# Lower-limb exoskeleton for divers, with thrusters on the legs

### Who and why
- We are a start-up and want our first 20 units on trial divers this season.
- The diver walks to the water in the frame, then swims under power and steers by aiming the legs.
- Volume is 20 a year. Details will change between batches.

### Fit
- Hip joint to sole: 800 to 950 mm.
- In the suit, hips up to 400 mm wide and a waist of about 320 x 240 mm.
- Thin-soled wet boots, heel up to 75 mm wide.
- Refits to the next diver without tools.
- Leaves the legs free:
  - Hip: 110° forward, 20° back, 25° out, 15° in, 25° of turn each way.
  - Knee: 0 to 100°.
  - Ankle: 15° up, 40° down, 15° of tilt each way.

### Propulsion
- 65 N of standing thrust on each leg.
- No more than 420 W from the battery at full thrust, for 35 minutes.
- Never above 30 V DC beside a diver.

### Size and mass
- Up to 12.5 kg in air.
- Up to 6.5 kg in sea water, where it replaces the diver's lead.
- Up to 900 mm wide when standing, to pass a boat's gate.

### Environment
- Sea water to 20 m, IP68, rinsed after each dive.
- Charges overnight without opening a sealed housing.

### Safety
- Thrust stops when the diver lets go.
- A second, separate stop works without software.
- The controls work in 3 mm gloves.
- The diver can shed the unit alone in the water within 30 seconds.

### Must mate with
- The diver's own buoyancy wing: two M5 bolts 36 mm apart, up to 150 N of lift.

**Design reasoning**

### What loads the frame

Thrust is the steady load: 65 N along each thigh. It reaches the waist frame at the hip hinge. Depth adds 0.2 MPa on every dry housing. Walking adds the weight of the frame's own legs, so mass low on the leg costs most. At 20 a year with changes between batches, moulds and castings are out.

### Main choices

| Question | Chosen | Alternative, and why it loses |
|---|---|---|
| Leg joints | Free hinges | Four sealed drives at only 0.5 kg each take 11.9 kg to 13.9 kg, over the limit |
| Thruster's place | Thigh, beside the knee | At the ankle, with the legs at their longest, its inertia about the hip is (897/460)² = 3.8 times as large, and its cable crosses the knee |
| Propeller | 92 mm | 70 mm needs about 394 W at the two shafts, before seal and motor losses |
| Leg length | Sliding bar with a latch | Bolted links need tools |
| Battery housing | Flat box, 276 mm wide | A round tube puts pack and board end to end, 240 + 102 = 342 mm, with two ends to seal |

### Hinges that follow the diver

A 25 x 3 mm tube runs behind the diver and forward beside both hips, with at least 430 mm clear between its arms. Two saddles clamp it to a 10 mm back plate. Thrust bends it by 65 N x 204 mm = 13.3 N·m at the saddles' screw holes, or 19 MPa. It also twists it by 65 N x 218 mm = 14.2 N·m, about 7 MPa in shear. Near each end, the slot that stops the splay hinge opens nearly a third of the tube's round; there thrust bends it by 65 N x 107 mm = 7.0 N·m, or 20 MPa.

Each leg has six hinges: splay, swivel and flexion at the hip, then the knee, then flexion and roll at the ankle. The splay hinge is an 18 mm spigot in the tube's end. Without it, the feet would stay as far apart as the frame is wide. The hinges run on polymer bushes, are open to the sea and can be rinsed.

The belt stands 65 mm off the back plate on spacers. This puts the flexion hinges 117 mm ahead of the back pad, near the middle of a 240 mm deep waist.

### Seven lengths without a tool

Each link is a 35 x 6 mm bar in a slotted sleeve. A sprung lever drops a tooth into one of a row of oval holes, 17.5 mm apart. Thrust pushes the thigh link together and could cam a plain tooth out, so the tooth has a barb that hooks into a niche in the hole's wall. A screw in a groove ends the travel.

### 65 N from 420 W

Through a 92 mm propeller disc with a 20 mm hub, 65 N needs a jet of about 3.2 m/s. That is 65 x 3.2 / 2 = 104 W of ideal power.

| Propeller axis | Needed | Available |
|---|---|---|
| Torque | 0.37 N·m, plus 0.04 N·m for the seals (estimates) | 0.42 N·m rated, 1.2 N·m peak |
| Speed | 3,800 rpm | Direct drive, no reducer |
| Axial load | 65 N, plus 15 N of water pressure at 20 m (0.2 MPa x 77 mm²) and about 37 N from the wave washer | Upper 6900 bearing, against the end shield and cap |

Two shafts at 0.41 N·m take 326 W, so motors and controllers must reach 78% together. 
The 35 minutes take 420 x 35 / 60 = 245 Wh. Age leaves a battery about 80% of its charge, and cold water about 90% of that (estimates), so 11 Ah would fall from 244 to 176 Wh, or 25 minutes. The battery therefore has 16 Ah. New, it holds 22.2 x 16 = 355 Wh, and 355/420 = 0.845 h; aged and cold, it still gives 355 x 0.8 x 0.9 = 256 Wh.

The thruster sits 66 mm outboard of the bar. The thrust therefore tries to swing the leg on its splay hinge, and the thigh strap holds it with up to 65 x 85 / 290 = 19 N, when the thigh is set to its shortest and the leg is turned fully out.

### Dry at 20 m

The box is milled from one block, so its only large seal is the lid, a plug with two O-rings. Its thinnest place under pressure is the floor of a slot in its front, 3 mm thick across a 64 mm span. Even with no help from the edges it sees 68 MPa (0.2 x 64² / 8 x 6 / 3²), and 102 MPa at the 3 bar proof; 6061-T6 yields at about 240 MPa.

The motor shaft leaves through two lip seals with grease between them. The motor cap has two O-rings.

### Letting go stops it

A hand grip clips to the belt. Its trigger must be held in; one contact drops both supply relays directly, and a second tells the processor. A magnet key on the box drops the same relays without software. A welded relay would defeat it, so the key also drops a third one on the control board, in the feed that both drives share. The drives start only with the throttle at zero.

### Materials and processes

| Pieces | Material | Process and what it asks |
|---|---|---|
| Waist tube | 6061-T4 | Bent at 85 mm radius, then drilled, routed and reamed |
| Back plate, bars | 6061-T6 | Laser cut, then tapped or reamed; the bars' niches and edge grooves are milled |
| Top bracket, stirrups, trigger guard, belt keeper | 5052-H32 | Laser cut; all but the keeper bent |
| Sleeves, forks, hip blocks, foot posts, saddles, thruster brackets and clamps, latch levers | 6061-T6 | Milled; inner corners take a cutter's radius |
| Box, lid | 6061-T6 | Each milled from one block |
| Motor housings, caps and shields, ducts, hand grip, spacers | 6061-T6 | Turned; windows and flats milled |
| Hinge sleeves, propeller shafts | 316 | Turned; shafts ground, seal track hard-chromed |
| Cuffs | ASA | Printed |
| Propellers | Tough resin | Printed in both hands |
| Latch springs | 301 | Wound |
| Control board | FR4 | Etched, then fitted with its components |
| Thrust washers, pads, cradles, stays | Acetal, foam, EPDM | Laser cut |

The visible aluminium is anodised. Stainless pins go into it with barrier paste.

The main bought parts are the motors, controllers, battery, bearings, seals, bushes, sealed switches and connectors, harness, straps and fasteners.

### Cables, assembly and service

One screened three-core cable a side runs from the lid along the tube, hangs in a loop at the hip, and is tied to the thigh bar. It crosses neither knee nor ankle.

Thrusters, legs, lid and box are built as units. Tube and back plate are clamped together, the harness and box go on, then the hip blocks and the legs. The hand grip and the cable plugs come last. For service, two of the lid's own screws jack it out, and the battery lifts out by a strap. Charging goes through a capped socket.

### Check against the brief

| Target | Verdict |
|---|---|
| Hip to sole 800 to 950 mm | Met: 775 to 985 |
| Hips 400 mm, waist 320 x 240 mm | Met: at least 430 mm clear; the belt adjusts |
| Boot heel 75 mm | Met: 82 mm between the stirrup's sides, 79 mm where the straps fold round them |
| No tools to refit | Met but for the wing: latches, buckles, hook-and-loop. The next diver's own wing is held by two bolts, so two M5 wing nuts for them must come with each unit; the parts list lacks them so far |
| Hip movement | Met: 122° forward, 60° back, 30° out, 30° in and 30° in turn. Standing with the feet together already takes 12° inward, so a stop at 20° would leave about 8°; the shortest legs need 13 + 15 = 28° |
| Knee and ankle movement | Met: 120°; 20° up, 50° down; 30° of tilt each way. Feet together take up to 13° of the tilt, which leaves 17°; flats for 20° would leave under 10° one way |
| 65 N a leg | To be tested in a tank |
| 420 W, 35 min | To be tested; an aged and cold battery should still give 256 Wh, and 245 Wh are needed. That 4% rests on estimates: a worn pack must be measured cold, and a larger one fitted if it falls short |
| 30 V | Met: 25.2 V full |
| 12.5 kg; 6.5 kg in water | Estimated at 11.9 and 5.9 kg without the pull handle and the duct guards named here, which must fit into the 0.6 kg left of each; to be weighed with them |
| 900 mm wide | Met: about 780 |
| 20 m, IP68, rinsing | To be tested at 3 bar |
| Overnight charge, housing shut | Met: 16 Ah at 2 A is about 9 h |
| Stops on release; second stop | Both wired to the relays, and the key to one of its own as well; to be tested |
| 3 mm gloves | 26 mm trigger opening; to be tried |
| Shed in 30 s | Missed: the wing is bolted on and goes with the unit. Still to be worked out is one pull handle that parts the saddles from the back plate, so that plate, harness and wing stay on the diver; the hand grip must then clip to the frame, or its lead still ties the two together. The 30 s are to be tested with it |
| Wing, 150 N | Holes fit; bracket sees 150 x 57 / 128 = 67 MPa, and yields at about 160 MPa; to be load-tested |
| First 20 units this season | Not shown: suppliers' lead times are still to be asked, and the open points below settled |

Weak spots. All but the stirrup's stay open until the change or proof named is in:

- The motor has only 2% of continuous torque in hand, on estimated loads. A longer motor and housing must replace it, unless the torque measured in the tank leaves more.
- Pitch times speed is 2.9 m/s, below the 3.2 m/s jet, so the thrust relies on the blades' curved backs. Their lift must be worked out, and the 46 mm pitch raised if it gives less than 65 N.
- The duct inlets have no mesh, so fingers or line can reach the blades. Both ends of each duct need a guard. Its openings are still to be worked out in the tank: they must keep fingers from the blades and yet leave 65 N, with so little torque in hand.
- There is no single release: the diver opens six straps and three buckles. Each strap ends in a flat loop to rip it open by, and all six must be timed in gloves, together with the pull handle.
- The bars are slim sideways. With a leg against its splay stop and the thigh at its longest, 50 N at the knee gives 50 x 340 / 95 = 179 MPa at an oval hole, and 67 N reaches yield. The three holes nearest the hip serve no setting and must go, which leaves 50 x 288 / 95 = 152 MPa. The side load of walking must then be measured, and the bar thickened if it needs more.
- The stirrup takes no wide-soled boot; the brief asks only for thin soles.
- The processor's program is still to be written. It must be done before release, as it keeps the drives off until the throttle is at zero.

The model that follows has neither the pull handle, with the hand grip's clip on the frame, nor the duct guards yet, and can't be released without them.

design.py (build123d, millimetres) builds the pieces and their assembly, and ends with product, the parts list, where each made piece names the folder of its shop programs. Its other words: bodies: what moves as one, the first standing still; joins: how the copies of a body hold; joints: a tree, each at 0 in the pose drawn; stops: copies that meet at the end of a range; followers: pushed along until they touch; springs: their two ends; cables: drawn only; order: each copy with the way it comes from, and how far; show: about six seconds of the product at work; stands: false if it is held, hung or bolted down; yearly: how many are made in a year; spec: the ratings, loads, sizes and flows of such a product; drives: what moves each axis; balances: it walks, flies, swims or balances. Part 1 of 4:

FILE: design.py
"""Lower-limb exoskeleton for a diver: a waist frame, two passive legs that telescope, and a ducted thruster at each knee."""

import math
from types import SimpleNamespace

from build123d import *


# ---------------------------------------------------------------- pose
LEAN = 9
TOE = 4
CANT = 0.8

# ---------------------------------------------------------------- standard parts
PITCH = {3: 0.5, 4: 0.7, 5: 0.8, 6: 1, 8: 1.25}  # metric coarse
FINE = {10: 1, 12: 1.5, 15: 1}  # metric fine
CLEAR = {3: 3.4, 4: 4.5, 5: 5.5}  # ISO 273 medium
CAP_HEAD = {3: (5.5, 3, 2.5), 4: (7, 4, 3), 6: (10, 6, 5)}  # ISO 4762: across, high, key
BUTTON_HEAD = {3: (5.7, 1.65, 2), 4: (7.6, 2.2, 2.5), 5: (9.5, 2.75, 3), 6: (10.5, 3.3, 4)}  # ISO 7380
SUNK_HEAD = {3: (6.72, 2), 4: (8.96, 2.5), 5: (11.2, 3)}  # ISO 10642: across, key
SHOULDER_SCREW = {8: (6, 11, 13, 5.5, 4), 10: (8, 13, 16, 7, 5)}  # ISO 7379: thread, its length, head across, high, key
UNDERCUT_W, UNDERCUT_DEPTH = 2.5, 0.3  # ISO 7379: in the shoulder, under the head
WASHER = {6: (6.4, 12, 1.6), 8: (8.4, 16, 1.6)}  # ISO 7089: bore, across, thick
BUSH = {8: (10, 15), 10: (12, 18), 18: (20, 26)}  # flanged polymer bush: outside, flange
FLANGE_T = 1
BUSH_PLAY = 0.06
LEAD_IN = 0.4
FLOAT = 0.1  # end float beside each flange

# ---------------------------------------------------------------- waist frame: about the middle of the tube's back
TUBE_D = 25
TUBE_WALL = 3
TUBE_BACK, TUBE_R, TUBE_BEND, TUBE_ARM = 290, 85, 80, 81
DRAIN_D, DRAIN_AT = 6, 52  # behind each spigot, where the bore is lowest whether the diver stands or swims: the tube floods, drains and is rinsed here
PLATE_T, PLATE_W, PLATE_NECK_W = 10, 130, 85
PLATE_BOTTOM, PLATE_SHOULDER, PLATE_TOP = -24, 21, 114
HARNESS_HOLES = [(8, -43, 0), (8, 43, 0), (5, 0, 8.5), (5, 0, -8.5)]  # thread, x, z: spare
BELT_HOLES = [(-31, 52), (31, 52), (-25.5, 35), (25.5, 35)]
BRACKET_HOLES = [(-17.5, 90), (17.5, 90)]
SHEET_T, BEND_R = 2, 2
BRACKET_DROP, BRACKET_REACH, BRACKET_T, BRACKET_R = 40, 87, 3, 3
FLANGE_HOLES, FLANGE_HOLE_D = [(-18, 60), (18, 60)], 6  # open above and below: the diver's own buoyancy wing is bolted on here
SADDLE_X, SADDLE_W, SADDLE_REAR = 53, 24, 16.5
SADDLE_GAP = 0.3  # left to the plate, so that the screws squeeze the tube
SADDLE_HOLES = [(x, z) for x in (-7.5, 7.5) for z in (-16.5, 16.5)]
SADDLE_THREAD = 7.2
HANGER_SINK_D, HANGER_SINK = 10, 3.2

# ---------------------------------------------------------------- harness: about the back plate
# The unit weighs 5.9 kg in sea water, and is worn in place of that much lead. To ditch it, the diver rips the leg straps open and presses the three buckles.
BELT_W, BELT_T, BELT_Z = 50, 1.5, 44
BUCKLE_L, BUCKLE_T, BUCKLE_RIM = 63, 7, 5.5
BELT_END_X, BELT_END_DROP, BELT_END_SWAY = 30, 150, 15  # the belt's free end
SLIDER_W, SLIDER_T, SLIDER_PITCH = 16, 2.5, 22
WAIST_W, WAIST_DEPTH, WAIST_R = 320, 240, 100
SPACER_D, SPACER_L, SPACER_THREAD = 12, 65, 12  # the belt stands off the plate, so that the hip hinges lie at the diver's hips
KEEPER_W, KEEPER_H, BACK_PAD_T, BACK_PAD_HOLE_D = 120, 60, 10, 9
BRACE_W, BRACE_X, BRACE_FRONT_X = 38, 80, 52  # the shoulder straps, on the shoulder and at the belt
SHOULDER_BLADE, SHOULDER_TOP, SHOULDER_R = (-100, 330), 460, 100
ADJUSTER_Z, BRACE_TAIL = 300, 140  # each strap is let out by 90 and taken in by 170, for divers of 1.5 to 1.85 m in their suits
D_RING_R, D_RING_WIRE = 15, 4
BELT_BACK = -PLATE_T - SPACER_L - BELT_T
BELT_FRONT = BELT_BACK - WAIST_DEPTH - BELT_T

# ---------------------------------------------------------------- hand grip: z up from the underside of its head
GRIP_D, GRIP_L, GRIP_HEAD_D, GRIP_HEAD_L, GRIP_FLAT = 28, 50, 35, 45, 14.5
GRIP_BORE, GRIP_ROOF, GRIP_THREAD = 10.5, 10, 10
TRIGGER_Z, TRIGGER_H, TRIGGER_TRAVEL = 15, 9, 2
GUARD_W, GUARD_REACH, GUARD_OPENING, GUARD_TOP = 20, 52, 26, 44  # a gloved finger fits between the bow and the button
GUARD_HOLES, GUARD_THREAD = [(-4.5, 38.5), (4.5, 38.5)], 7  # y, z
CLIP_H, CLIP_T, CLIP_GAP, CLIP_GRIP = 30, 1.6, 14, 0.2  # on the right side of the belt
GRIP_LEAD_D, GRIP_COIL_R, GRIP_COIL_TURNS, GRIP_COIL_PITCH = 5, 17, 6, 8  # the coiled lead pulls out to a metre

# ---------------------------------------------------------------- energy and control box: z runs forward from its back
BOX_W, BOX_H, BOX_DEPTH, BOX_R = 276, 85, 112, 4
BOX_SLOT_L, BOX_SLOT_W, BOX_SLOT_DEPTH = 190, 11, 3
BOX_WALL, BOX_FLOOR, BOX_RIM, POCKET_R, REBATE_R = 5, 6, 2, 18, 3.5
BOX_LONG_WALL, MOUTH_LEAD_IN = 7, 1  # the lid's rings bow these walls by about 0.2, and keep 17 % of squeeze in the middle
LEDGE_T, LEDGE_DEPTH, HANGER_THREAD = 14, 18, 9.5  # the roof is thicker where the box hangs
LID_FLANGE, LID_T, LID_FLOOR, LID_WALL, LID_PLAY = 4, 15, 8, 6, 0.1
LID_CORD, LID_GROOVE_W, LID_GLAND, LID_RINGS = 2.5, 3.3, 1.85, (7.1, 11.8)
LID_HOLES, LID_THREAD = [(x, y) for x in (-131.3, 131.3) for y in (-35.8, 35.8)], 9.5
JACK_HOLES = [(-125.5, 37), (125.5, -37)]  # two of the lid's screws, run into these threads, push it out
RIB_X, RIB_W, BAY_R = 46, 9, 6
BOARD_W, BOARD_H, BOARD_T, BOARD_R, BOARD_HOLE_D = 102, 58, 1.6, 2, 3.2
BOARD_HOLES, BOARD_THREAD = [(x, y) for x in (-RIB_X, RIB_X) for y in (-24, 24)], 7.5
BATTERY_PADS, BATTERY_PITCH, BATTERY_HOLE_D = (0, 23), 7.2, 3  # a pigtail with an XT60 plug is soldered in here
DRIVER_PLUG, POWER_PLUG_H, POWER_PLUG_PITCH = (35, 21), 11, 5  # XT30, one on each side
SIGNAL_PLUG_X, SIGNAL_PLUG_Y, SIGNAL_PLUG_H = 35, {"knob": 6, "driver": -6, "switch": -19}, 6  # JST PH, three on each side
SIGNAL_POLES = {"pulse": 2, "leak probe": 3, "stop": 4, "isolator": 5, "hand grip": 6}  # each kind of lead mates only with its own socket
CHARGE_PLUG, CHARGE_PLUG_H, CHARGE_PITCH, CHARGE_CORE = (0, 14.5), 10, 2.5, 1.6  # JST XH, 3 A
BATTERY_CORE, POWER_CORE, PHASE_CORE, SIGNAL_CORE, SIGNAL_PITCH = 3.6, 2.4, 2, 1.2, 2
DRIVER_X, DRIVER_W, DRIVER_L, DRIVER_H, DRIVER_BASE, DRIVER_HOLE_Y, DRIVER_THREAD = 70, 34, 58, 12, 2, 25, 4.8
PORT_X, PORT_Y = 114, 22.5  # in the lid: the thrusters' sockets above, the isolator and the hand grip's socket below
WALL_PORTS = {"charger": (14, 27), "vent": (-14, 27), "stop": (0, 76)}  # y, z in the right end wall
STUD_L, FITTING_D, FITTING_H, HEXAGON_H, KNOB_AT = 8, 15, 14, 4, 9
PLUG_AT, PLUG_L = 6, 26
BATTERY_W, BATTERY_H, BATTERY_T, BATTERY_R = 240, 58, 60, 4
BATTERY_Y = -2.5  # low, to stay clear of the thick roof
XT60_AT, XT60 = (-33, -19), (24, 16, 8)  # the pack's socket with the plug in it
PULL_W, PULL_T, PULL_BIGHT = 20, 1, 4
PAD_T, CRADLE_T, CRADLE_Z, CRADLE_FROM, CRADLE_PLAY = 3, 10, (45, 58), 85, 0.5
CRADLE_RIB_W, CRADLE_GRIP, CRADLE_RIB_X, CRADLE_RIB_Y, CRADLE_NOTCH = 10, 1, 100, 18, (7, 10)  # short ribs hold the pack; leads pass in the notch
STAY_X, STAY_T, STAY_W, STAY_SQUEEZE = 97, 10, 18, 2
PROBE = (220, 1.6, 8)  # in the box's lower front corner, where water gathers whether the diver swims or stands
POCKET_W, POCKET_H = BOX_W - 2 * BOX_WALL, BOX_H - 2 * BOX_LONG_WALL
POCKET_DEPTH = BOX_DEPTH - BOX_FLOOR
BATTERY_Z = POCKET_DEPTH - PAD_T - BATTERY_T
HANGER_Z = BOX_DEPTH - TUBE_D / 2

# ---------------------------------------------------------------- hip
BLOCK_W, BLOCK_H, BLOCK_REAR = 35, 26, 20
SPIGOT_D, SPIGOT_L, SPIGOT_PLAY, SPIGOT_BUSH_L = 18, 48, 0.03, 32  # it turns in the tube's end, so that the legs close and spread
SPLAY_RANGE = (-30, 30)  # inward and outward; the feet come together at 12 inward
SPLAY_M, SPLAY_SCREW_L, SPLAY_SCREW_AT, SPLAY_SEAT = 6, 10, 39.5, 6  # this screw's head runs in a slot under the tube: it holds the spigot in, and ends its swing
SPLAY_SLOT_W, SPLAY_SLOT_R, SPLAY_SLOT_DEPTH = 10.5, 2.5, 5
SWIVEL_D, SWIVEL_L, SWIVEL_PILOT, SWIVEL_SINK_D = 10, 30, 10, 18.5
SWIVEL_RANGE = 30
STOP_PIN_D, STOP_PIN_L, STOP_PIN_R, STOP_PIN_DEPTH = 6, 16, 12.7, 11  # two pins, opposite each other
STOP_GROOVE_W, STOP_GROOVE_DEPTH, STOP_ANGLES = 6.6, 4.5, (90, 270)
HIP_AHEAD, HIP_BELOW, HIP_RAKE, HIP_ROOT_R = 48, 37, 40, 6
FORK_T = 21
HIP_SWING, HIP_RUN_OUT = 91, 1.5  # the bar's edges land flat on the slot's floor, beyond the reach of the diver's own hip
HIP_RANGE = (HIP_RAKE - HIP_SWING, HIP_RAKE + HIP_SWING)
STOP_GAP = 0.3  # between a round end and the floor that it turns over
SWIVEL_SINK = BLOCK_H + FLANGE_T - (SWIVEL_L - SWIVEL_PILOT) + FLANGE_T + FLOAT
HIP_OUT = (BLOCK_W - FORK_T) / 2
ARM_YAW = 90 - TUBE_BEND
BLOCK_AT = TUBE_ARM + FLANGE_T + FLOAT

# ---------------------------------------------------------------- pivots of hip, knee and ankle
PIVOT_D, PIVOT_SCREW_L, PIVOT_BUSH_L = 10, 6, 4
PIVOT_PRESS, PIVOT_PLAY, PIVOT_LAND, KNEE_LAND = 0.04, 0.03, 3.8, 5.5  # a sleeve is pressed in at one end, and is under size where the bushes run
KNEE_FLOAT = 0.3
PIVOT_HEAD_D, PIVOT_SINK_D, PIVOT_SINK = 13.6, 14.5, 2.2
THRUST_WASHER_D = 40

# ---------------------------------------------------------------- links: x outward from the middle of the bar
THIGH, SHANK = 390, 367
BAR_W, BAR_T = 35, 6
OVAL_L, OVAL_W, OVAL_PITCH = 19, 10, 17.5
OVAL_FIRST, OVAL_LATCHED = -46.5, 5  # measured into the guide from its mouth, and counted from there
THIGH_MOUTH, SHANK_MOUTH = 224, -197  # from the knee
SLEEVE_W, GUIDE_L, SLEEVE_BACK, RAIL_TOP, OPENING_W = 45, 87, -9, 5.5, 22
GUIDE_W, GUIDE_T = 35.4, 6.2
OVERRUN = 1.2  # past the first and the last setting, so that the latch takes the load there
STEPS, BAR_ENGAGED = (-2, 4), 52  # shorter and longer, for divers of 1.5 to 1.85 m; what stays in the guide at the longest
TRAVEL = (STEPS[0] * OVAL_PITCH - OVERRUN, STEPS[1] * OVAL_PITCH + OVERRUN)
LIMIT_AT, LIMIT_GROOVE_W, LIMIT_GROOVE_DEPTH = 46, 3.4, 3.8  # the screw that ends the travel
LATCH_AT, LATCH_X, EAR_R, LATCH_PIN_D = 13, 9, 4, 4
LEVER_L, LEVER_W, LEVER_HOLE_D = 58, 21, 4.2
TOOTH_AT, TOOTH_L, TOOTH_W, TOOTH_H, TOOTH_LEAD = 27.7, 17, 9.2, 4, 1
BARB, BARB_T, NICHE_DEPTH, NICHE_W = 0.6, 2, 1.2, 2.5  # pushed together, a link hooks the tooth's barb into a niche round the oval
HEEL_L, HEEL_CUT, NAIL_L, NAIL_CUT = 20, 2, 5, 3  # under the lever's two ends
TAIL_W, TAIL_L, TAIL_ROOT, TAIL_R, TAIL_UNDER = 28, 12, 6, 2, 0.5  # the lever's tail lands on the rails, and leaves the bar free
LATCH_RANGE = math.degrees(math.asin((LATCH_X - RAIL_TOP) / math.hypot(TAIL_L, TAIL_UNDER)) - math.atan2(TAIL_UNDER, TAIL_L))
WIRE_D, COIL_R, COIL_TURNS, COIL_PITCH, COIL_Y = 1.3, 2.85, 4, 1.35, 16.9
SPRING_FOOT, SPRING_ARM, SPRING_RISE, SPRING_BEND_R, SPRING_PRELOAD = 10, 10.3, 16, 2.6, 24  # 280 N mm, or 5 N at the lever's tip
KNEE_PAD, KNEE_RANGE = 61, 120
HOOK_W, HOOK_Z, HOOK_ROOT = 8, (4, 18), -33
FORK_GAP = BAR_T + 2 * (FLANGE_T + FLOAT)
FLOOR_X = -GUIDE_T / 2
SHANK_IN = BAR_T / 2 + FLANGE_T + FLOOR_X  # the shank laps inside the thigh
KNEE_STEP = SLEEVE_W / 2 * math.tan(math.radians(KNEE_RANGE / 2))
PIVOT_L = FORK_T - 2 * PIVOT_SINK + FLOAT
KNEE_PIVOT_L = BAR_T + 2 * FLANGE_T + FLOOR_X - SLEEVE_BACK + KNEE_FLOAT

# ---------------------------------------------------------------- cuffs: z down from the top edge
CUFF_L, CUFF_BACK_W, CUFF_T, CUFF_R, CUFF_WRAP, CUFF_TILT = 176, 36, 3, 32, 48, 2.5
CUFF_HOLES, CUFF_SINK_D, CUFF_SEAT, CUFF_SLOT_L = (40, 66.5, 110, 137), 8.5, 3, 14
SHANK_CUFF_TOP = -22
STRAP_W, FOOT_STRAP_W, STRAP_T, STRAP_SLOT_W = 25, 15, 1.2, 3
STRAP_RING_L, STRAP_RING_WIRE, STRAP_RING_AT = 14, 2.5, 24  # the ring that a leg strap is pulled back through, so far from the front wing
STRAP_BAR = 7.5  # wide enough to bear the strap across the printed layers
PULL_LOOP_L, PULL_LOOP_GAP = 25, 2  # at a strap's free end, to rip it open by; pressed flat, it passes the slots
THIGH_CUFF = SimpleNamespace(wing=45, strap=-108, slot_hole=3, edge=[  # y, z, radius
    (-18, 0, 3), (16, 0, 4), (18, -61, 30), (57, -66, 14), (57, -139, 14), (27, -145, 25), (5, -CUFF_L, 10), (-12, -CUFF_L, 15), (-57, -147, 14), (-57, -50, 20)])
SHANK_CUFF = SimpleNamespace(wing=30, strap=-80, slot_hole=0, edge=[
    (-18, 0, 0), (18, 0, 0), (18, -43, 8), (47, -48, 10), (47, -108, 10), (18, -113, 10), (18, -CUFF_L, 0), (-18, -CUFF_L, 0), (-18, -130, 0), (-47, -106, 12), (-47, -56, 10), (-27, -47, 20), (-18, -25, 0)])

# ---------------------------------------------------------------- ankle and foot: about the ankle's axis
ANKLE_W, ANKLE_RANGE, ANKLE_FLATS = 37, (-20, 50), (18.7, 47.5)
ROLL_BELOW, ROLL_RANGE, ROLL_FLAT = 29, 30, 26.35
ROLL_D, ROLL_L, ROLL_PILOT, ROLL_SINK_D, ROLL_BUSH_L = 8, 25, 3, 13.5, 6  # 4.3 of the shoulder bears in the front ear, beyond its undercut
POST_T, POST_W, TONGUE_W, POST_SHOULDER, SOLE = 16, 38, 13, -40, -88
POST_HOLES, STIRRUP_VENT_D = (-47, -61, -75), 9
STIRRUP_W, STIRRUP_FRONT, STIRRUP_REAR, STIRRUP_TOP = 88, -19, 25, -39
STIRRUP_T, STIRRUP_R = 3, 3  # the screws lie flush in it, and leave 82 clear for a booted heel
STIRRUP_M, STIRRUP_HOLE_D, STIRRUP_SINK_D = 4, 5, 9
STIRRUP_EAR, STIRRUP_EAR_W, STIRRUP_EAR_SLOPE, STIRRUP_NOTCH, STIRRUP_BAR = (-35, -32), 22, 34, -17, 3
HEEL_BAND_H, HEEL_BAND_R = 10, 100  # at its shortest; it lets out to 70 behind the hinge, until the diver's ankle lies on the axis
HEEL_BAND_Z = STIRRUP_TOP - STIRRUP_BAR - (HEEL_BAND_H + 1) / 2  # a bar is left above its slot
HEEL_NICK_Z, HEEL_NICK_W, HEEL_NICK_DEPTH = -58, 5, 1.5  # in the rear edge, under the band
NOTCH_W = TONGUE_W + 2 * (FLANGE_T + FLOAT)

# ---------------------------------------------------------------- thruster: z along its axis from the knee's height
THRUSTER_OUT = 66
BODY_D, BODY_TOP, BODY_STEP, BELLY_D, BELLY_END, HUB_D, HUB_TOP = 56, 70, 23, 50, 7, 34, -1
NECK_D, NECK_END, NECK_HOLE_Z, NECK_THREAD = 28, -17, -5, 4.3
RADIAL_HOLES, RADIAL_SINK = (15, 135, 255), 0.3
STATOR_D, STATOR_Z, STATOR_L, STATOR_BORE, WINDING_L, STATOR_RIM = 50, 31, 14, 35, 4, 1.6  # frameless motor 50 x 14
ROTOR_D, ROTOR_BORE, ROTOR_L, GLUE_GAP = 33.8, 26, 18, 0.04
STATOR_SLOTS, ROTOR_POLES = 18, 20
LEAD_D, LEAD_R, LEAD_END_R, LEAD_ANGLES, LEAD_SLOT_W = 1.4, 21.1, 14.8, (170, 190, 210), 8.6
MOTOR_PLUG, MOTOR_PLUG_R, MOTOR_PLUG_Z = (15, 5, 16), 14.2, 62
WINDING_ROOM_D, WINDING_ROOM_Z = 47.6, 26
SHAFT_D, BEARING_D, BEARING_W, BEARING_Z, BEARING_RELIEF_D, BALL_D = 10, 22, 6, (17, 51), 18.5, 3.2  # 6900 bearings
JOURNAL_D = SHAFT_D + 0.004  # k5
TRACK_D = 9.9  # under its hard chrome; the bearing passes over it without touching
WAVE_D, WAVE_BORE, WAVE_T, WAVE_H, WAVE_ROOM = 21.6, 17.8, 0.3, 1.2, 1  # preloads both bearings, and holds the end shield up to the cap
SEAL_W, SEAL_SEAT, SEAL_GRIP, THROAT_D = 7, 7.5, 0.2, 13  # lip seal 10 x 22 x 7; the throat behind it is packed with grease
INNER_SEAL_D, INNER_SEAL_Z = 19, 8  # lip seal 10 x 19 x 7
CAP_SEAT_D, CAP_SEAT_Z, CAP_BORE, CAP_PLAY = 51, 62, 36, 0.1  # the cap is pushed straight in; the wider mouth lets its O-rings pass the screw holes
CAP_HOLE_Z, CAP_THREAD = 65.5, 4.5
CAP_CORD, CAP_GROOVE_W, CAP_GLAND, CAP_RINGS = 1.5, 2, 1.15, (56.2, 59.4)
CAP_KNEE, CAP_KNEE_R, CAP_BOSS_D, CAP_NECK, CAP_TOP, CAP_LINE = 81, 16, 19, 99, 103, 73
SHIELD_T, SHIELD_BOSS_D, SHIELD_LIP, SHIELD_FLOAT = 3, 27, 2, 0.2
SHIELD_PIN_D, SHIELD_PIN_L, SHIELD_PIN_R, SHIELD_PIN_HOLE, PULLER_R = 3, 6, 21, (3.3, 4), 18.5  # two M3 threads draw the shield out
SHAFT_WAIST_D, SHAFT_COLLAR_D, SHAFT_COLLAR_T, PROP_SEAT_D, SHAFT_END = 13.5, 28, 2, 8, -64
DRIVE_PIN_D, DRIVE_PIN_L, DRIVE_PIN_Z, DRIVE_PIN_PLAY = 3, 14, -24, 0.5  # the pin carries only torque
NUT_M, RELIEF_D, RELIEF_W = 6, 4.6, 1.5  # the nut draws its washer against the shaft, and not into the hub
PROP_D, PROP_HUB_D, PROP_TOP, PROP_END, PROP_Z = 92, 20, -19, -53, -44
PROP_PITCH, BLADES, BLADE_EDGE = 46, 3, 0.5  # in its duct 65 N takes about 0.37 N m at 3800 rpm, and the seals 0.04
BLADE = [(6, 16, 5.5), (12, 19, 4.5), (20, 23, 3.5), (30, 26, 2.6), (40, 25, 1.9), (47, 20, 1.4)]  # radius, chord, thickness
DUCT_D, DUCT_TOP, DUCT_END, DUCT_END_D, DUCT_LIP, TIP_GAP = 110, -29, -66, 98, 3, 1
DUCT_RIM, HUB_PLAY = 3.5, 0.06
STRUTS, STRUT_ANGLE, STRUT_W, STRUT_ROOT, STRUT_FOOT = 3, -45, 4.5, -6.5, -33  # the top of a strut at the hub, its underside at the ring
WINDOW_R, FLARE, FLARE_TOOL_D, FLARE_CLEAR = 5.5, 30, 20, 14  # the cutters leave a gusset at each end of a strut
CLAMP_H, CLAMP_D, CLAMP_GAP, CLAMP_EAR_T, CLAMP_SPAN, CLAMP_R = 30, 66, 1, 7, 81, 5.5
CLAMP_HOLES, CLAMP_SINK_D = [(y, z) for y in (-35.5, 35.5) for z in (-8, 8)], 7.6
FOOT_T, STEM_W, STEM_HOLE_D, STEM_HOLE_X = 8, 22, 10, -44
MOUNT_M, MOUNT_Y, MOUNT_Z = 5, 15, 48
GLAND_L, CABLE_D = 37, 6.5
GRIP_GLAND_L = 21
TIE_W, TIE_T, TIE_ON_BAR, TIE_ON_ARM = 4.8, 1.2, 85, 12
SHIELD_Z = BEARING_Z[1]
CAP_END = SHIELD_Z + SHIELD_T
ROTOR_Z = STATOR_Z + (STATOR_L - ROTOR_L) / 2
CLAMP_Z = KNEE_PAD - CLAMP_H / 2
FOOT_X = BAR_T / 2 - THRUSTER_OUT

X, Y, Z = Vector(1, 0, 0), Vector(0, 1, 0), Vector(0, 0, 1)
UP, DOWN = (Align.CENTER, Align.CENTER, Align.MIN), (Align.CENTER, Align.CENTER, Align.MAX)
FRONT = Plane.XZ  # a sketch on it is drawn in x and z, and its offsets run forward


# ================================================================ sketches and features
def polar(r, angle):
    return r * math.cos(math.radians(angle)), r * math.sin(math.radians(angle))


def tangents_meet(r, first, second):
    """The corner of two tangents to a circle, given by the directions of their normals."""
    return polar(r / math.cos(math.radians(second - first) / 2), (first + second) / 2)


def rounded_corners(corners):
    """For each corner (u, v) or (u, v, radius) of a closed polygon: where its arc starts, its middle and its end."""
    points, arcs = [Vector(*c[:2]) for c in corners], []
    for k, (corner, p) in enumerate(zip(corners, points)):
        r = corner[2] if len(corner) > 2 else 0
        back, on = (points[k - 1] - p).normalized(), (points[(k + 1) % len(points)] - p).normalized()
        half = math.radians(back.get_angle(on)) / 2
        arcs.append((p + back * r / math.tan(half), p + (back + on).normalized() * (r / math.sin(half) - r), p + on * r / math.tan(half)) if r else (p, p, p))
    return arcs


def outline(plane, corners):
    """A sketch of straight sides with rounded corners."""
    arcs = rounded_corners(corners)
    with BuildSketch(plane) as sketch:
        with BuildLine():
            for (start, middle, end), (following, _, _) in zip(arcs, arcs[1:] + arcs[:1]):
                if (end - start).length > 1e-6:
                    ThreePointArc(start, middle, end)
                if (following - end).length > 1e-6:
                    Line(end, following)
        make_face()
    return sketch.sketch


def panel(plane, u0, u1, v0, v1, r=0):
    return outline(plane, [(u0, v0, r), (u1, v0, r), (u1, v1, r), (u0, v1, r)])


def centred(z, w, h, r):
    return panel(Plane.XY.offset(z), -w / 2, w / 2, -h / 2, h / 2, r)


def facing(point, normal):
    """A place on a face; holes and screws go in against its normal."""
    return Plane(point, z_dir=normal).location


def hole(d, depth):
    Cylinder(d / 2, depth, align=DOWN, mode=Mode.SUBTRACT)


def countersink(d):
    Cone(0, d / 2, d / 2, align=DOWN, mode=Mode.SUBTRACT)


def seat(d, depth):
    """A reamed hole with its lead-in."""
    hole(d, depth)
    countersink(d + 2 * LEAD_IN)


def drilled_depth(m, thread):
    return thread + 1.7 * PITCH[m]


def blind_thread(m, thread):
    hole(m, thread)
    hole(m - PITCH[m], drilled_depth(m, thread))


def turned(profile):
    """A piece that is one profile (radius, z) revolved."""
    with BuildPart() as piece:
        revolve(outline(FRONT, profile), Axis.Z)
    return piece.part


def mirrored(left):
    with BuildPart() as right:
        mirror(left, about=Plane.YZ)
    return right.part


# ================================================================ waist frame
def tube_point(side, angle, beyond=0):
    """The tube's centre line, so far round its bend and so far along the arm."""
    across, back = polar(TUBE_R, 90 - angle)
    along = polar(beyond, -angle)
    return Vector(side * (TUBE_BACK / 2 + across + along[0]), back - TUBE_R + along[1], 0)


def arm_frame(side, beyond):
    """On the tube's arm: -y runs on along it, z is the swivel's direction."""
    return Pos(tube_point(side, TUBE_BEND, beyond)) * Rot(0, 0, side * ARM_YAW) * Rot(0, -side * CANT, 0)


def under_arm(side, back, angle=0):
    """A place under the tube, so far behind the hip block and turned so far outward."""
    return arm_frame(side, BLOCK_AT - back) * Rot(0, -side * angle, 0) * facing((0, 0, -TUBE_D / 2), -Z)


SPLAY_PLAY = math.degrees((SPLAY_SLOT_W - CAP_HEAD[SPLAY_M][0]) / math.sqrt(TUBE_D ** 2 - SPLAY_SLOT_W ** 2))
SPLAY_ENDS = (SPLAY_RANGE[0] + SPLAY_PLAY, SPLAY_RANGE[1] - SPLAY_PLAY)
SPLAY_HOLES = [under_arm(side, SPLAY_SCREW_AT, angle) for side in (1, -1) for angle in SPLAY_ENDS]
DRAINS = [under_arm(side, DRAIN_AT) for side in (1, -1)]
TUBE_ENDS = [arm_frame(side, TUBE_ARM) * facing((0, 0, 0), -Y) for side in (1, -1)]


def splay_slot(side):
    """Seen from below: it joins the two radial holes that stop the screw's head."""
    first, last = sorted(side * polar(TUBE_D / 2, CANT + angle)[1] for angle in SPLAY_ENDS)
    plane = Plane(Pos(tube_point(side, TUBE_BEND, BLOCK_AT - SPLAY_SCREW_AT)) * Rot(0, 0, side * ARM_YAW)).offset(-TUBE_D / 2)
    return panel(plane, first - SPLAY_SLOT_R, last + SPLAY_SLOT_R, -SPLAY_SLOT_W / 2, SPLAY_SLOT_W / 2, SPLAY_SLOT_R)


def make_waist_tube():
    with BuildPart() as tube:
        with BuildLine() as centre:
            Line(tube_point(-1, 0), tube_point(1, 0))
            for side in (1, -1):
                ThreePointArc(*[tube_point(side, a) for a in (0, TUBE_BEND / 2, TUBE_BEND)])
                Line(tube_point(side, TUBE_BEND), tube_point(side, TUBE_BEND, TUBE_ARM))
        with BuildSketch(Plane(arm_frame(-1, TUBE_ARM) * Rot(-90, 0, 0))):
            Circle(TUBE_D / 2)
            Circle(TUBE_D / 2 - TUBE_WALL, mode=Mode.SUBTRACT)
        sweep(path=centre.wire())
        with Locations(*[(x, 0, TUBE_D / 2) for x in (-SADDLE_X, SADDLE_X)]):
            hole(CLEAR[5], TUBE_D)
        with Locations(*TUBE_ENDS):
            seat(BUSH[SPIGOT_D][0], SPIGOT_BUSH_L)
        with Locations(*DRAINS):
            hole(DRAIN_D, 2 * TUBE_WALL)
        with Locations(*SPLAY_HOLES):
            hole(SPLAY_SLOT_W, 2 * TUBE_WALL)
        for side in (1, -1):
            extrude(splay_slot(side), SPLAY_SLOT_DEPTH, dir=Z, mode=Mode.SUBTRACT)
    return tube.part


def plate_outline(plane):
    half = [(PLATE_W / 2, PLATE_BOTTOM, 1), (PLATE_W / 2, PLATE_SHOULDER, 1), (PLATE_NECK_W / 2, PLATE_SHOULDER, 2), (PLATE_NECK_W / 2, PLATE_TOP, 1)]
    return outline(plane, half + [(-x, z, r) for x, z, r in half[::-1]])


PLATE_THREADS = HARNESS_HOLES + [(5, *at) for at in BRACKET_HOLES]
PLATE_SADDLE_HOLES = [(side * SADDLE_X + x, z) for side in (1, -1) for x, z in SADDLE_HOLES]


def make_back_plate():
    """Its rear face lies on y = 0."""
    with BuildPart() as plate:
        extrude(plate_outline(FRONT), PLATE_T, dir=-Y)
        for m, x, z in PLATE_THREADS:
            with Locations(facing((x, 0, z), Y)):
                hole(m, PLATE_T)
        with Locations(*[facing((x, 0, z), Y) for x, z in BELT_HOLES]):
            hole(CLEAR[4], PLATE_T)
        with Locations(*[facing((x, 0, z), Y) for x, z in PLATE_SADDLE_HOLES]):
            blind_thread(4, SADDLE_THREAD)
    return plate.part


def make_top_bracket():
    with BuildPart() as bracket:
        foot, under = PLATE_TOP - BRACKET_DROP, PLATE_TOP - BRACKET_T
        section = [(0, foot), (BRACKET_T, foot), (BRACKET_T, under, BRACKET_R), (BRACKET_REACH, under), (BRACKET_REACH, PLATE_TOP), (0, PLATE_TOP, BRACKET_R + BRACKET_T)]
        extrude(outline(Plane.YZ, section), PLATE_NECK_W / 2, both=True)
        with Locations(*[facing((x, BRACKET_T, z), Y) for x, z in BRACKET_HOLES]):
            hole(CLEAR[5], BRACKET_T)
        with Locations(*[(x, y, PLATE_TOP) for x, y in FLANGE_HOLES]):
            hole(FLANGE_HOLE_D, BRACKET_T)
    return bracket.part


def saddle_outline():
    front, r = SADDLE_GAP - TUBE_D / 2, TUBE_D / 2
    return outline(Plane.YZ, [(front, PLATE_BOTTOM), (SADDLE_REAR, PLATE_BOTTOM), (SADDLE_REAR, PLATE_SHOULDER), (front, PLATE_SHOULDER), (front, r), (r, r, r), (r, -r, r), (front, -r)])


def make_saddle():
    with BuildPart() as saddle:
        extrude(saddle_outline(), SADDLE_W / 2, both=True)
        with Locations(*[facing((x, SADDLE_REAR, z), Y) for x, z in SADDLE_HOLES]):
            hole(CLEAR[4], SADDLE_REAR + TUBE_D / 2)
        with Locations((0, 0, PLATE_SHOULDER)):
            hole(CLEAR[5], PLATE_SHOULDER - PLATE_BOTTOM)
            hole(HANGER_SINK_D, HANGER_SINK)
    return saddle.part


# ================================================================ harness
def make_belt_spacer():
    r, c = SPACER_D / 2, LEAD_IN
    with BuildPart() as spacer:
        revolve(outline(FRONT, [(0, 0), (r - c, 0), (r, c), (r, SPACER_L - c), (r - c, SPACER_L), (0, SPACER_L)]), Axis.Z)
        with Locations((0, 0, SPACER_L), facing((0, 0, 0), -Z)):
            blind_thread(4, SPACER_THREAD)
    return spacer.part


def lumbar_plate(thickness, hole_d):
    with BuildPart() as plate:
        extrude(panel(FRONT, -KEEPER_W / 2, KEEPER_W / 2, BELT_Z - KEEPER_H / 2, BELT_Z + KEEPER_H / 2, 10), thickness, dir=Y)
        with Locations(*[facing((x, thickness, z), Y) for x, z in BELT_HOLES]):
            hole(hole_d, thickness)
    return plate.part


def make_belt_keeper():
    return lumbar_plate(SHEET_T, CLEAR[4])


def make_back_pad():
    return lumbar_plate(BACK_PAD_T, BACK_PAD_HOLE_D)


def make_belt():
    """A diver's webbing belt, closed; the inside of its back lies on y = 0."""
    with BuildPart() as belt:
        for grow, mode in ((BELT_T, Mode.ADD), (0, Mode.SUBTRACT)):
            extrude(panel(Plane.XY.offset(BELT_Z), -WAIST_W / 2 - grow, WAIST_W / 2 + grow, -WAIST_DEPTH - grow, grow, WAIST_R + grow), BELT_W / 2, both=True, mode=mode)
        near, far, low = BELT_END_X - BELT_W / 2, BELT_END_X + BELT_W / 2, BELT_Z - BELT_END_DROP
        extrude(outline(FRONT.offset(WAIST_DEPTH), [(near, BELT_Z), (far, BELT_Z), (far + BELT_END_SWAY, low, 5), (near + BELT_END_SWAY, low, 5)]), BELT_T, dir=-Y)
        with Locations(*[facing((x, BELT_T, z), Y) for x, z in BELT_HOLES]):
            hole(CLEAR[4], BELT_T)
    return belt.part


def make_belt_slider():
    """Round the belt, which runs along y."""
    with BuildPart() as slider:
        with BuildSketch(FRONT):
            RectangleRounded(BELT_T + 2 * SLIDER_T, BELT_W + 2 * SLIDER_T, SLIDER_T / 2)
            Rectangle(BELT_T, BELT_W, mode=Mode.SUBTRACT)
        extrude(amount=SLIDER_W / 2, both=True)
        with BuildSketch(Plane.YZ):
            RectangleRounded(SLIDER_W - 2 * SLIDER_T, BELT_W - 2 * SLIDER_T, 1)
        extrude(amount=BELT_T + SLIDER_T, both=True, mode=Mode.SUBTRACT)
    return slider.part


def make_left_shoulder_strap():
    """Clamped under the top bracket, it runs over the shoulder, through a buckle that adjusts and releases it, and is sewn to the front of the belt."""
    rear, front, half = BELT_T / 2, BELT_FRONT - BELT_T / 2, BRACE_W / 2
    way = [(rear, PLATE_TOP - BRACKET_DROP), (rear, PLATE_TOP + 20, 60), (*SHOULDER_BLADE, SHOULDER_R), (SHOULDER_BLADE[0] - 20, SHOULDER_TOP, SHOULDER_R),
           (front, SHOULDER_TOP, SHOULDER_R), (front, BELT_Z - BELT_W / 2)]
    plan = [(half + 0.5, 2 * BELT_T), (half + 0.5, 0), (BRACE_X, SHOULDER_BLADE[0]), (BRACE_X, front + SHOULDER_R), (BRACE_FRONT_X, BELT_FRONT), (BRACE_FRONT_X, front - BELT_T)]
    with BuildPart() as strap:
        with BuildSketch(Plane.YZ):
            with BuildLine():
                FilletPolyline(*[corner[:2] for corner in way], radius=[corner[2] for corner in way[1:-1]])
                offset(amount=BELT_T / 2, kind=Kind.ARC)
            make_face()
        extrude(amount=BRACE_X + BRACE_W)
        extrude(outline(Plane.XY, [(x - half, y) for x, y in plan] + [(x + half, y) for x, y in plan[::-1]]), SHOULDER_TOP + BELT_T, dir=Z, mode=Mode.INTERSECT)
        tail = ADJUSTER_Z - BUCKLE_L / 2
        extrude(panel(FRONT.offset(BELT_T - BELT_FRONT), BRACE_FRONT_X - half + 1, BRACE_FRONT_X + half - 1, tail - BRACE_TAIL, tail, 3), BELT_T, dir=-Y)
        with Locations(*[facing((x, BELT_T, z), Y) for x, z in BRACKET_HOLES]):
            hole(CLEAR[5], BELT_T)
    return strap.part


def make_right_shoulder_strap():
    return mirrored(make_left_shoulder_strap())


def make_d_ring():
    """It hangs from its straight bar, which lies along x."""
    r = D_RING_R
    with BuildPart() as ring:
        with BuildSketch(Plane.YZ):
            Circle(D_RING_WIRE / 2)
        sweep(path=outline(FRONT, [(-r, 0, D_RING_WIRE), (-r, -1.6 * r, r), (r, -1.6 * r, r), (r, 0, D_RING_WIRE)]).wire())
    return ring.part


def make_buckle(width):
    """A side-release buckle, closed, on webbing of that width; the end toward +x adjusts."""
    with BuildPart() as buckle:
        with BuildSketch(FRONT.offset(BELT_T)):
            RectangleRounded(BUCKLE_L, width + BUCKLE_RIM, 4)
            with Locations((-8, width * 0.7), (-8, -width * 0.7)):
                Ellipse(10, 0.3 * width, mode=Mode.SUBTRACT)  # finger bays
        extrude(amount=BUCKLE_T)
        chamfer(buckle.faces().sort_by(Axis.Y)[0].edges(), 1)
        with BuildSketch(FRONT.offset(BELT_T + BUCKLE_T - 1)):
            with Locations((-25, 0), (25, 0), (10, 0)):
                Rectangle(2, width)
        extrude(amount=1, mode=Mode.SUBTRACT)
    return buckle.part


# ================================================================ hand grip
GRIP_OUTSIDE = [(GRIP_D / 2 - 1, -GRIP_L), (GRIP_D / 2, 1 - GRIP_L), (GRIP_D / 2, 0), (GRIP_HEAD_D / 2 - 0.5, 0), (GRIP_HEAD_D / 2, 0.5), (GRIP_HEAD_D / 2, GRIP_HEAD_L - 1), (GRIP_HEAD_D / 2 - 1, GRIP_HEAD_L)]
TRIGGER_PLACE, GRIP_FOOT = facing((GRIP_FLAT, 0, TRIGGER_Z), X), facing((0, 0, -GRIP_L), -Z)
GUARD_PLACES = [facing((GRIP_FLAT, y, z), X) for y, z in GUARD_HOLES]
GUARD_LOW, GUARD_HIGH = TRIGGER_Z - GUARD_OPENING / 2, TRIGGER_Z + GUARD_OPENING / 2


def make_hand_grip():
    """The thrusters run only while a finger holds the trigger in; the thumb sets their speed on the knob above it"""
    with BuildPart() as grip:
        revolve(outline(FRONT, [(0, -GRIP_L), *GRIP_OUTSIDE, (0, GRIP_HEAD_L)]), Axis.Z)
        extrude(panel(Plane.YZ.offset(GRIP_FLAT), -GRIP_D, GRIP_D, 0, GRIP_HEAD_L), GRIP_D, mode=Mode.SUBTRACT)
        with Locations(GRIP_FOOT):
            hole(12, GRIP_THREAD)
            hole(GRIP_BORE, GRIP_L + GRIP_HEAD_L - GRIP_ROOF)
        with Locations((0, 0, GRIP_HEAD_L)):
            hole(10, GRIP_ROOF)
        with Locations(TRIGGER_PLACE):
            hole(10, GRIP_FLAT)
        with Locations(*GUARD_PLACES):
            blind_thread(3, GUARD_THREAD)
    return grip.part


def make_trigger_guard():
    """A bow round the trigger, screwed on above it; its lower end stands on the grip's flat"""
    t, inner, outer, front = SHEET_T, BEND_R, BEND_R + SHEET_T, GUARD_REACH - SHEET_T
    section = [(GRIP_FLAT, GUARD_TOP), (GRIP_FLAT, GUARD_HIGH, outer), (front, GUARD_HIGH, inner), (front, GUARD_LOW, inner), (GRIP_FLAT, GUARD_LOW), (GRIP_FLAT, GUARD_LOW - t),
               (GUARD_REACH, GUARD_LOW - t, outer), (GUARD_REACH, GUARD_HIGH + t, outer), (GRIP_FLAT + t, GUARD_HIGH + t, inner), (GRIP_FLAT + t, GUARD_TOP)]
    with BuildPart() as guard:
        extrude(outline(FRONT, section), GUARD_W / 2, both=True)
        with Locations(*[place * Pos(0, 0, t) for place in GUARD_PLACES]):
            hole(CLEAR[3], t)
    return guard.part


CLIP_R = GRIP_D / 2 - CLIP_GRIP + CLIP_T


def make_grip_clip():
    """About the grip's axis; its back lies toward +x, and the lead passes through its gap"""
    with BuildPart() as clip:
        with BuildSketch():
            Circle(CLIP_R)
            with Locations((CLIP_R - CLIP_T / 2, 0)):
                Rectangle(CLIP_T, GRIP_HEAD_D)
            Circle(CLIP_R - CLIP_T, mode=Mode.SUBTRACT)
            with Locations((-CLIP_R, 0)):
                Rectangle(CLIP_R, CLIP_GAP, mode=Mode.SUBTRACT)
        extrude(amount=-CLIP_H)
    return clip.part


def make_trigger_button():
    with BuildPart() as button:
        Cylinder(9.5, TRIGGER_H - 2, align=UP)
        fillet(button.edges().group_by(Axis.Z)[-1], 1.5)
        Cylinder(FITTING_D / 2 + 0.1, TRIGGER_H - HEXAGON_H, align=UP, mode=Mode.SUBTRACT)
    return button.part


# ================================================================ energy and control box
def box_outline(z=0):
    return centred(z, BOX_W, BOX_H, BOX_R)


def rebate_outline(inset=0):
    return centred(0, BOX_W - 2 * (BOX_RIM + inset), BOX_H - 2 * (BOX_RIM + inset), REBATE_R - inset)


def pocket_outline(z=0, inset=0):
    return centred(z, POCKET_W - 2 * inset, POCKET_H - 2 * inset, POCKET_R - inset)


def under_ledge_outline():
    return panel(Plane.XY, -POCKET_W / 2, POCKET_W / 2, -POCKET_H / 2, BOX_H / 2 - LEDGE_T, POCKET_R)


def box_slot_outline():
    return centred(BOX_DEPTH, BOX_SLOT_L, BOX_SLOT_W, BOX_SLOT_W / 2)


WALL_PLACES = {name: facing((-BOX_W / 2, y, z), -X) for name, (y, z) in WALL_PORTS.items()}

def make_box():
    with BuildPart() as box:
        extrude(box_outline(), BOX_DEPTH)
        extrude(box_slot_outline(), -BOX_SLOT_DEPTH, mode=Mode.SUBTRACT)
        extrude(rebate_outline(), LID_FLANGE, mode=Mode.SUBTRACT)
        extrude(pocket_outline(), POCKET_DEPTH - LEDGE_DEPTH, mode=Mode.SUBTRACT)
        extrude(under_ledge_outline(), POCKET_DEPTH, mode=Mode.SUBTRACT)
        mouth = box.faces().filter_by(Plane.XY).filter_by(lambda f: abs(f.center().Z - LID_FLANGE) < 1e-6)[0]
        chamfer(mouth.inner_wires()[0].edges(), MOUTH_LEAD_IN)  # leads the O-rings in
        with Locations(*[facing((x, y, LID_FLANGE), -Z) for x, y in LID_HOLES]):
            blind_thread(4, LID_THREAD)
        with Locations(*[facing((x, BOX_H / 2, HANGER_Z), Y) for x in (-SADDLE_X, SADDLE_X)]):
            blind_thread(5, HANGER_THREAD)
        with Locations(*WALL_PLACES.values()):
            hole(10, STUD_L)
    return box.part


def lid_bays():
    half_w, half_h, plane = POCKET_W / 2 - LID_WALL, POCKET_H / 2 - LID_WALL, Plane.XY.offset(LID_FLOOR)
    near, r = RIB_X + RIB_W / 2, POCKET_R - LID_WALL
    ends = [outline(plane, [(s * near, -s * half_h, BAY_R), (s * half_w, -s * half_h, r), (s * half_w, s * half_h, r), (s * near, s * half_h, BAY_R)]) for s in (1, -1)]
    return [centred(LID_FLOOR, 2 * RIB_X - RIB_W, 2 * half_h, BAY_R), *ends]


DRIVER_HOLES = [(x, y) for x in (DRIVER_X, -DRIVER_X) for y in (-DRIVER_HOLE_Y, DRIVER_HOLE_Y)]
LID_PORTS = [(12, PORT_X, PORT_Y), (12, -PORT_X, PORT_Y), (10, PORT_X, -PORT_Y), (10, -PORT_X, -PORT_Y)]  # thread, x, y


def make_lid():
    with BuildPart() as lid:
        extrude(pocket_outline(inset=LID_PLAY), LID_T)
        chamfer(lid.edges().group_by(Axis.Z)[-1], LEAD_IN)
        for z in LID_RINGS:
            extrude(pocket_outline(z) - pocket_outline(z, LID_GLAND), LID_GROOVE_W / 2, both=True, mode=Mode.SUBTRACT)
        extrude(rebate_outline(2 * LID_PLAY), LID_FLANGE)
        for bay in lid_bays():
            extrude(bay, LID_T, mode=Mode.SUBTRACT)
        with Locations(*[(x, y, LID_FLANGE) for x, y in LID_HOLES]):
            hole(CLEAR[4], LID_FLANGE)
        with Locations(*[(x, y, LID_FLANGE) for x, y in JACK_HOLES]):
            hole(4, LID_FLANGE)
        with Locations(*[(x, y, LID_T) for x, y in BOARD_HOLES]):
            blind_thread(3, BOARD_THREAD)
        with Locations(*[(x, y, LID_FLOOR) for x, y in DRIVER_HOLES]):
            blind_thread(3, DRIVER_THREAD)
        for m, x, y in LID_PORTS:
            with Locations((x, y, LID_FLOOR)):
                hole(m, LID_FLOOR)
    return lid.part


def make_lid_ring():
    with BuildPart() as ring:
        with BuildSketch(Plane.YZ):
            with Locations((POCKET_H / 2 - LID_GLAND / 2, 0)):
                Circle(LID_CORD / 2)
        sweep(path=pocket_outline(inset=LID_GLAND / 2).wire())
    return ring.part


def make_battery():
    with BuildPart() as battery:
        extrude(centred(0, BATTERY_W, BATTERY_H, BATTERY_R), BATTERY_T)
        chamfer(battery.faces().filter_by(Plane.XY).edges(), 1)
        with Locations(XT60_AT):
            Box(*XT60, align=DOWN)
    return battery.part


def make_battery_strap():
    """A loop round the pack's middle, with a bight to pull it out by"""
    h = BATTERY_H / 2
    inside = outline(Plane.YZ, [(-h, 0, 1), (-h * 0.8, 0), (-h / 2, -PULL_BIGHT), (0, -PULL_BIGHT), (h * 0.3, 0), (h, 0, 1), (h, BATTERY_T, 1), (-h, BATTERY_T, 1)])
    with BuildPart() as strap:
        extrude(offset(inside, PULL_T, mode=Mode.PRIVATE), PULL_W / 2, both=True)
        extrude(inside, PULL_W / 2, both=True, mode=Mode.SUBTRACT)
    return strap.part


def make_battery_cradle():
    """For the pack's left end; turned over, for the right"""
    w, h = BATTERY_W / 2, BATTERY_H / 2
    with BuildPart() as cradle:
        with BuildSketch():
            add(pocket_outline())
            split(bisect_by=Plane.YZ.offset(CRADLE_FROM))
            with Locations((0, BATTERY_Y)):
                RectangleRounded(2 * (w + CRADLE_PLAY), 2 * (h + CRADLE_PLAY), BATTERY_R, mode=Mode.SUBTRACT)
            with Locations(*[(CRADLE_RIB_X, BATTERY_Y + way * h) for way in (1, -1)]):
                Rectangle(CRADLE_RIB_W, 2 * CRADLE_GRIP)
            with Locations(*[(w, BATTERY_Y + way * CRADLE_RIB_Y) for way in (1, -1)]):
                Rectangle(2 * CRADLE_GRIP, CRADLE_RIB_W)
            with Locations((w, 0)):
                RectangleRounded(2 * CRADLE_NOTCH[0], CRADLE_NOTCH[1], 2, mode=Mode.SUBTRACT)
        extrude(amount=CRADLE_T)
    return cradle.part


def make_battery_pad():
    with BuildPart() as pad:
        extrude(centred(0, BATTERY_W, BATTERY_H, 2 * BATTERY_R), PAD_T)
    return pad.part


def make_battery_stay():
    with BuildPart() as stay:
        extrude(panel(Plane.YZ, -STAY_W / 2, STAY_W / 2, 0, BATTERY_Z - LID_FLOOR + STAY_SQUEEZE, 1), STAY_T / 2, both=True)
    return stay.part


def make_control_board():
    with BuildPart() as board:
        extrude(centred(0, BOARD_W, BOARD_H, BOARD_R), BOARD_T)
        with Locations(*[(x, y, BOARD_T) for x, y in BOARD_HOLES]):
            hole(BOARD_HOLE_D, BOARD_T)
        with Locations((*BATTERY_PADS, BOARD_T)), GridLocations(BATTERY_PITCH, 0, 2, 1):
            hole(BATTERY_HOLE_D, BOARD_T)
    return board.part


def make_speed_controller():
    with BuildPart() as driver:
        extrude(centred(0, DRIVER_W, DRIVER_L, 4), DRIVER_BASE)
        extrude(centred(0, DRIVER_W - 2, 2 * DRIVER_HOLE_Y - 9, 2), DRIVER_H)
        with Locations((0, DRIVER_HOLE_Y, DRIVER_BASE), (0, -DRIVER_HOLE_Y, DRIVER_BASE)):
            hole(CLEAR[3], DRIVER_BASE)
    return driver.part


def make_leak_probe():
    with BuildPart() as probe:
        Box(*PROBE, align=UP)
    return probe.part


def make_port_fitting(height, m=10):
    """The body of a sealed fitting with a threaded stud."""
    with BuildPart() as fitting:
        with BuildSketch():
            RegularPolygon(8, 6, major_radius=False)
        extrude(amount=HEXAGON_H)
        Cylinder(FITTING_D / 2, height, align=UP)
        chamfer(fitting.edges().group_by(Axis.Z)[-1], 0.5)
        Cylinder(m / 2, STUD_L, align=DOWN)
        chamfer(fitting.edges().group_by(Axis.Z)[0], 0.6)
    return fitting.part


def make_plug(cable):
    """Moulded onto its cable; the fluted sleeve screws onto the socket"""
    socket, sleeve = FITTING_H - PLUG_AT, PLUG_L / 2
    with BuildPart() as plug:
        revolve(outline(FRONT, [(FITTING_D / 2, 0), (9.5, 0), (9.5, sleeve, 1), (6.5, sleeve), (cable / 2 + 1.2, PLUG_L), (cable / 2, PLUG_L), (cable / 2, socket), (FITTING_D / 2, socket)]), Axis.Z)
        with PolarLocations(10.8, 8, start_angle=22.5):
            Cylinder(2, PLUG_L, align=UP, mode=Mode.SUBTRACT)
    return plug.part


def make_knob(play=0.1):
    with BuildPart() as knob:
        Cylinder(10, 12, align=UP)
        chamfer(knob.edges().group_by(Axis.Z)[-1], 1)
        with PolarLocations(11.5, 8):
            Cylinder(3, 12, align=UP, mode=Mode.SUBTRACT)
        Cylinder(FITTING_D / 2 + play, FITTING_H - KNOB_AT, align=UP, mode=Mode.SUBTRACT)
    return knob.part


def make_stop_key():
    with BuildPart() as key:
        Cylinder(9.5, 10, align=UP)
        chamfer(key.edges().group_by(Axis.Z)[-1], 1)
        Cylinder(FITTING_D / 2 + 0.1, FITTING_H - KNOB_AT, align=UP, mode=Mode.SUBTRACT)
        with Locations(Pos(0, 0, 11) * Rot(90, 0, 0)):
            Torus(4, 1.2)  # eye for the wrist cord
    return key.part


# ================================================================ hip
def block_outline(plane=Plane.XY):
    r = BLOCK_W / 2
    return outline(plane, [(-r, -r, r), (r, -r, r), (r, BLOCK_REAR), (-r, BLOCK_REAR)])


def stop_groove(middle):
    span = SWIVEL_RANGE - math.degrees((STOP_GROOVE_W - STOP_PIN_D) / 2 / STOP_PIN_R)
    with BuildSketch(Plane.XY.offset(-BLOCK_H / 2)) as groove:
        with BuildLine():
            arc = CenterArc((0, 0), STOP_PIN_R, middle - span, 2 * span)
        SlotArc(arc, STOP_GROOVE_W)
    return groove.sketch


SPLAY_SCREW_PLACE = facing((0, BLOCK_REAR + SPLAY_SCREW_AT, -SPLAY_SEAT), -Z)


def make_hip_block():
    with BuildPart() as block:
        extrude(block_outline(), BLOCK_H / 2, both=True)
        with Locations(facing((0, BLOCK_REAR, 0), Y)):
            Cylinder((SPIGOT_D - SPIGOT_PLAY) / 2, SPIGOT_L, align=UP)
        chamfer(block.edges().group_by(Axis.Y)[-1], 2 * LEAD_IN)
        with Locations((0, 0, BLOCK_H / 2)):
            hole(SWIVEL_SINK_D, SWIVEL_SINK)
        with Locations((0, 0, BLOCK_H / 2 - SWIVEL_SINK), facing((0, 0, -BLOCK_H / 2), -Z)):
            seat(BUSH[SWIVEL_D][0], BLOCK_H - SWIVEL_SINK)
        for middle in STOP_ANGLES:
            extrude(stop_groove(middle), STOP_GROOVE_DEPTH, dir=Z, mode=Mode.SUBTRACT)
        with Locations(SPLAY_SCREW_PLACE):
            Cylinder(SPLAY_SLOT_W / 2, SPIGOT_D / 2, align=UP, mode=Mode.SUBTRACT)
            hole(SPLAY_M, SPIGOT_D)
    return block.part


HIP_PIVOT = Vector(HIP_OUT, -HIP_AHEAD, -HIP_BELOW)
FORK_ARM = Pos(HIP_PIVOT) * Rot(-HIP_RAKE, 0, 0)  # z runs up the raked arm
FORK_SLOPE_TOP = (HIP_BELOW - polar(BAR_W / 2, HIP_RAKE)[1]) / math.cos(math.radians(HIP_RAKE))
STOP_PINS = [polar(STOP_PIN_R, angle + ARM_YAW) for angle in STOP_ANGLES]


def hip_fork_outline():
    r, rake = BAR_W / 2, math.tan(math.radians(HIP_RAKE))
    side = r / math.cos(math.radians(HIP_RAKE))
    lug = [(y - HIP_AHEAD, z - HIP_BELOW, r) for y, z in (tangents_meet(r, a - HIP_RAKE, a + 90 - HIP_RAKE) for a in (180, 270))]
    return outline(Plane.YZ, [(BLOCK_W / 2, 0), (HIP_BELOW * rake - side - HIP_AHEAD, 0), *lug, ((HIP_BELOW - BLOCK_H) * rake + side - HIP_AHEAD, -BLOCK_H, HIP_ROOT_R), (BLOCK_W / 2, -BLOCK_H)])


def fork_cheeks(pivot):
    """The seat of the pivot sleeve through both cheeks, and the recesses for its screws."""
    for side in (1, -1):
        with Locations(facing(pivot + X * side * FORK_T / 2, X * side)):
            hole(PIVOT_SINK_D, PIVOT_SINK)
        with Locations(facing(pivot + X * side * (FORK_T / 2 - PIVOT_SINK), X * side)):
            seat(PIVOT_D, FORK_T / 2)


def make_left_hip_fork():
    r, rise = BLOCK_W / 2, BLOCK_W - FORK_T
    with BuildPart() as fork:
        extrude(hip_fork_outline(), r, both=True)
        extrude(outline(Plane.XY, [(-r, -3 * HIP_AHEAD), (r, -3 * HIP_AHEAD), (r, r, r), (-r, r, r)]), -2 * HIP_BELOW, mode=Mode.INTERSECT)
        inner = -FORK_T / 2
        slope = [(inner, -BAR_W), (inner, FORK_SLOPE_TOP - rise), (inner - rise, FORK_SLOPE_TOP), (inner - rise, -BAR_W)]
        extrude(FORK_ARM * outline(FRONT, slope), BAR_W, both=True, mode=Mode.SUBTRACT)
        floor, front = BAR_W / 2 + STOP_GAP, HIP_RUN_OUT - BAR_W / 2
        slot = [(BAR_W, -BAR_W), (BAR_W, floor), (front, floor), (front, 2 * BAR_W), (-BAR_W, 2 * BAR_W), (-BAR_W, -BAR_W)]  # it runs out up the front of the arm
        extrude(FORK_ARM * outline(Plane.YZ, slot), FORK_GAP / 2, both=True, mode=Mode.SUBTRACT)
        fork_cheeks(HIP_PIVOT)
        seat(SWIVEL_D, SWIVEL_PILOT)
        hole(SHOULDER_SCREW[SWIVEL_D][0], BLOCK_H)
        with Locations(*STOP_PINS):
            seat(STOP_PIN_D, STOP_PIN_DEPTH)
    return fork.part


def make_right_hip_fork():
    return mirrored(make_left_hip_fork())


def pivot_sleeve_profile(length, land):
    tight, free, bore = (PIVOT_D + PIVOT_PRESS) / 2, (PIVOT_D - PIVOT_PLAY) / 2, 3
    return [(bore, 0), (tight - LEAD_IN, 0), (tight, LEAD_IN), (tight, land), (free, land + LEAD_IN), (free, length - LEAD_IN), (free - LEAD_IN, length), (bore, length)]


def make_pivot_sleeve():  # tapped M6 from end to end
    return turned(pivot_sleeve_profile(PIVOT_L, PIVOT_LAND))


def make_knee_pivot():
    return turned(pivot_sleeve_profile(KNEE_PIVOT_L, KNEE_LAND))
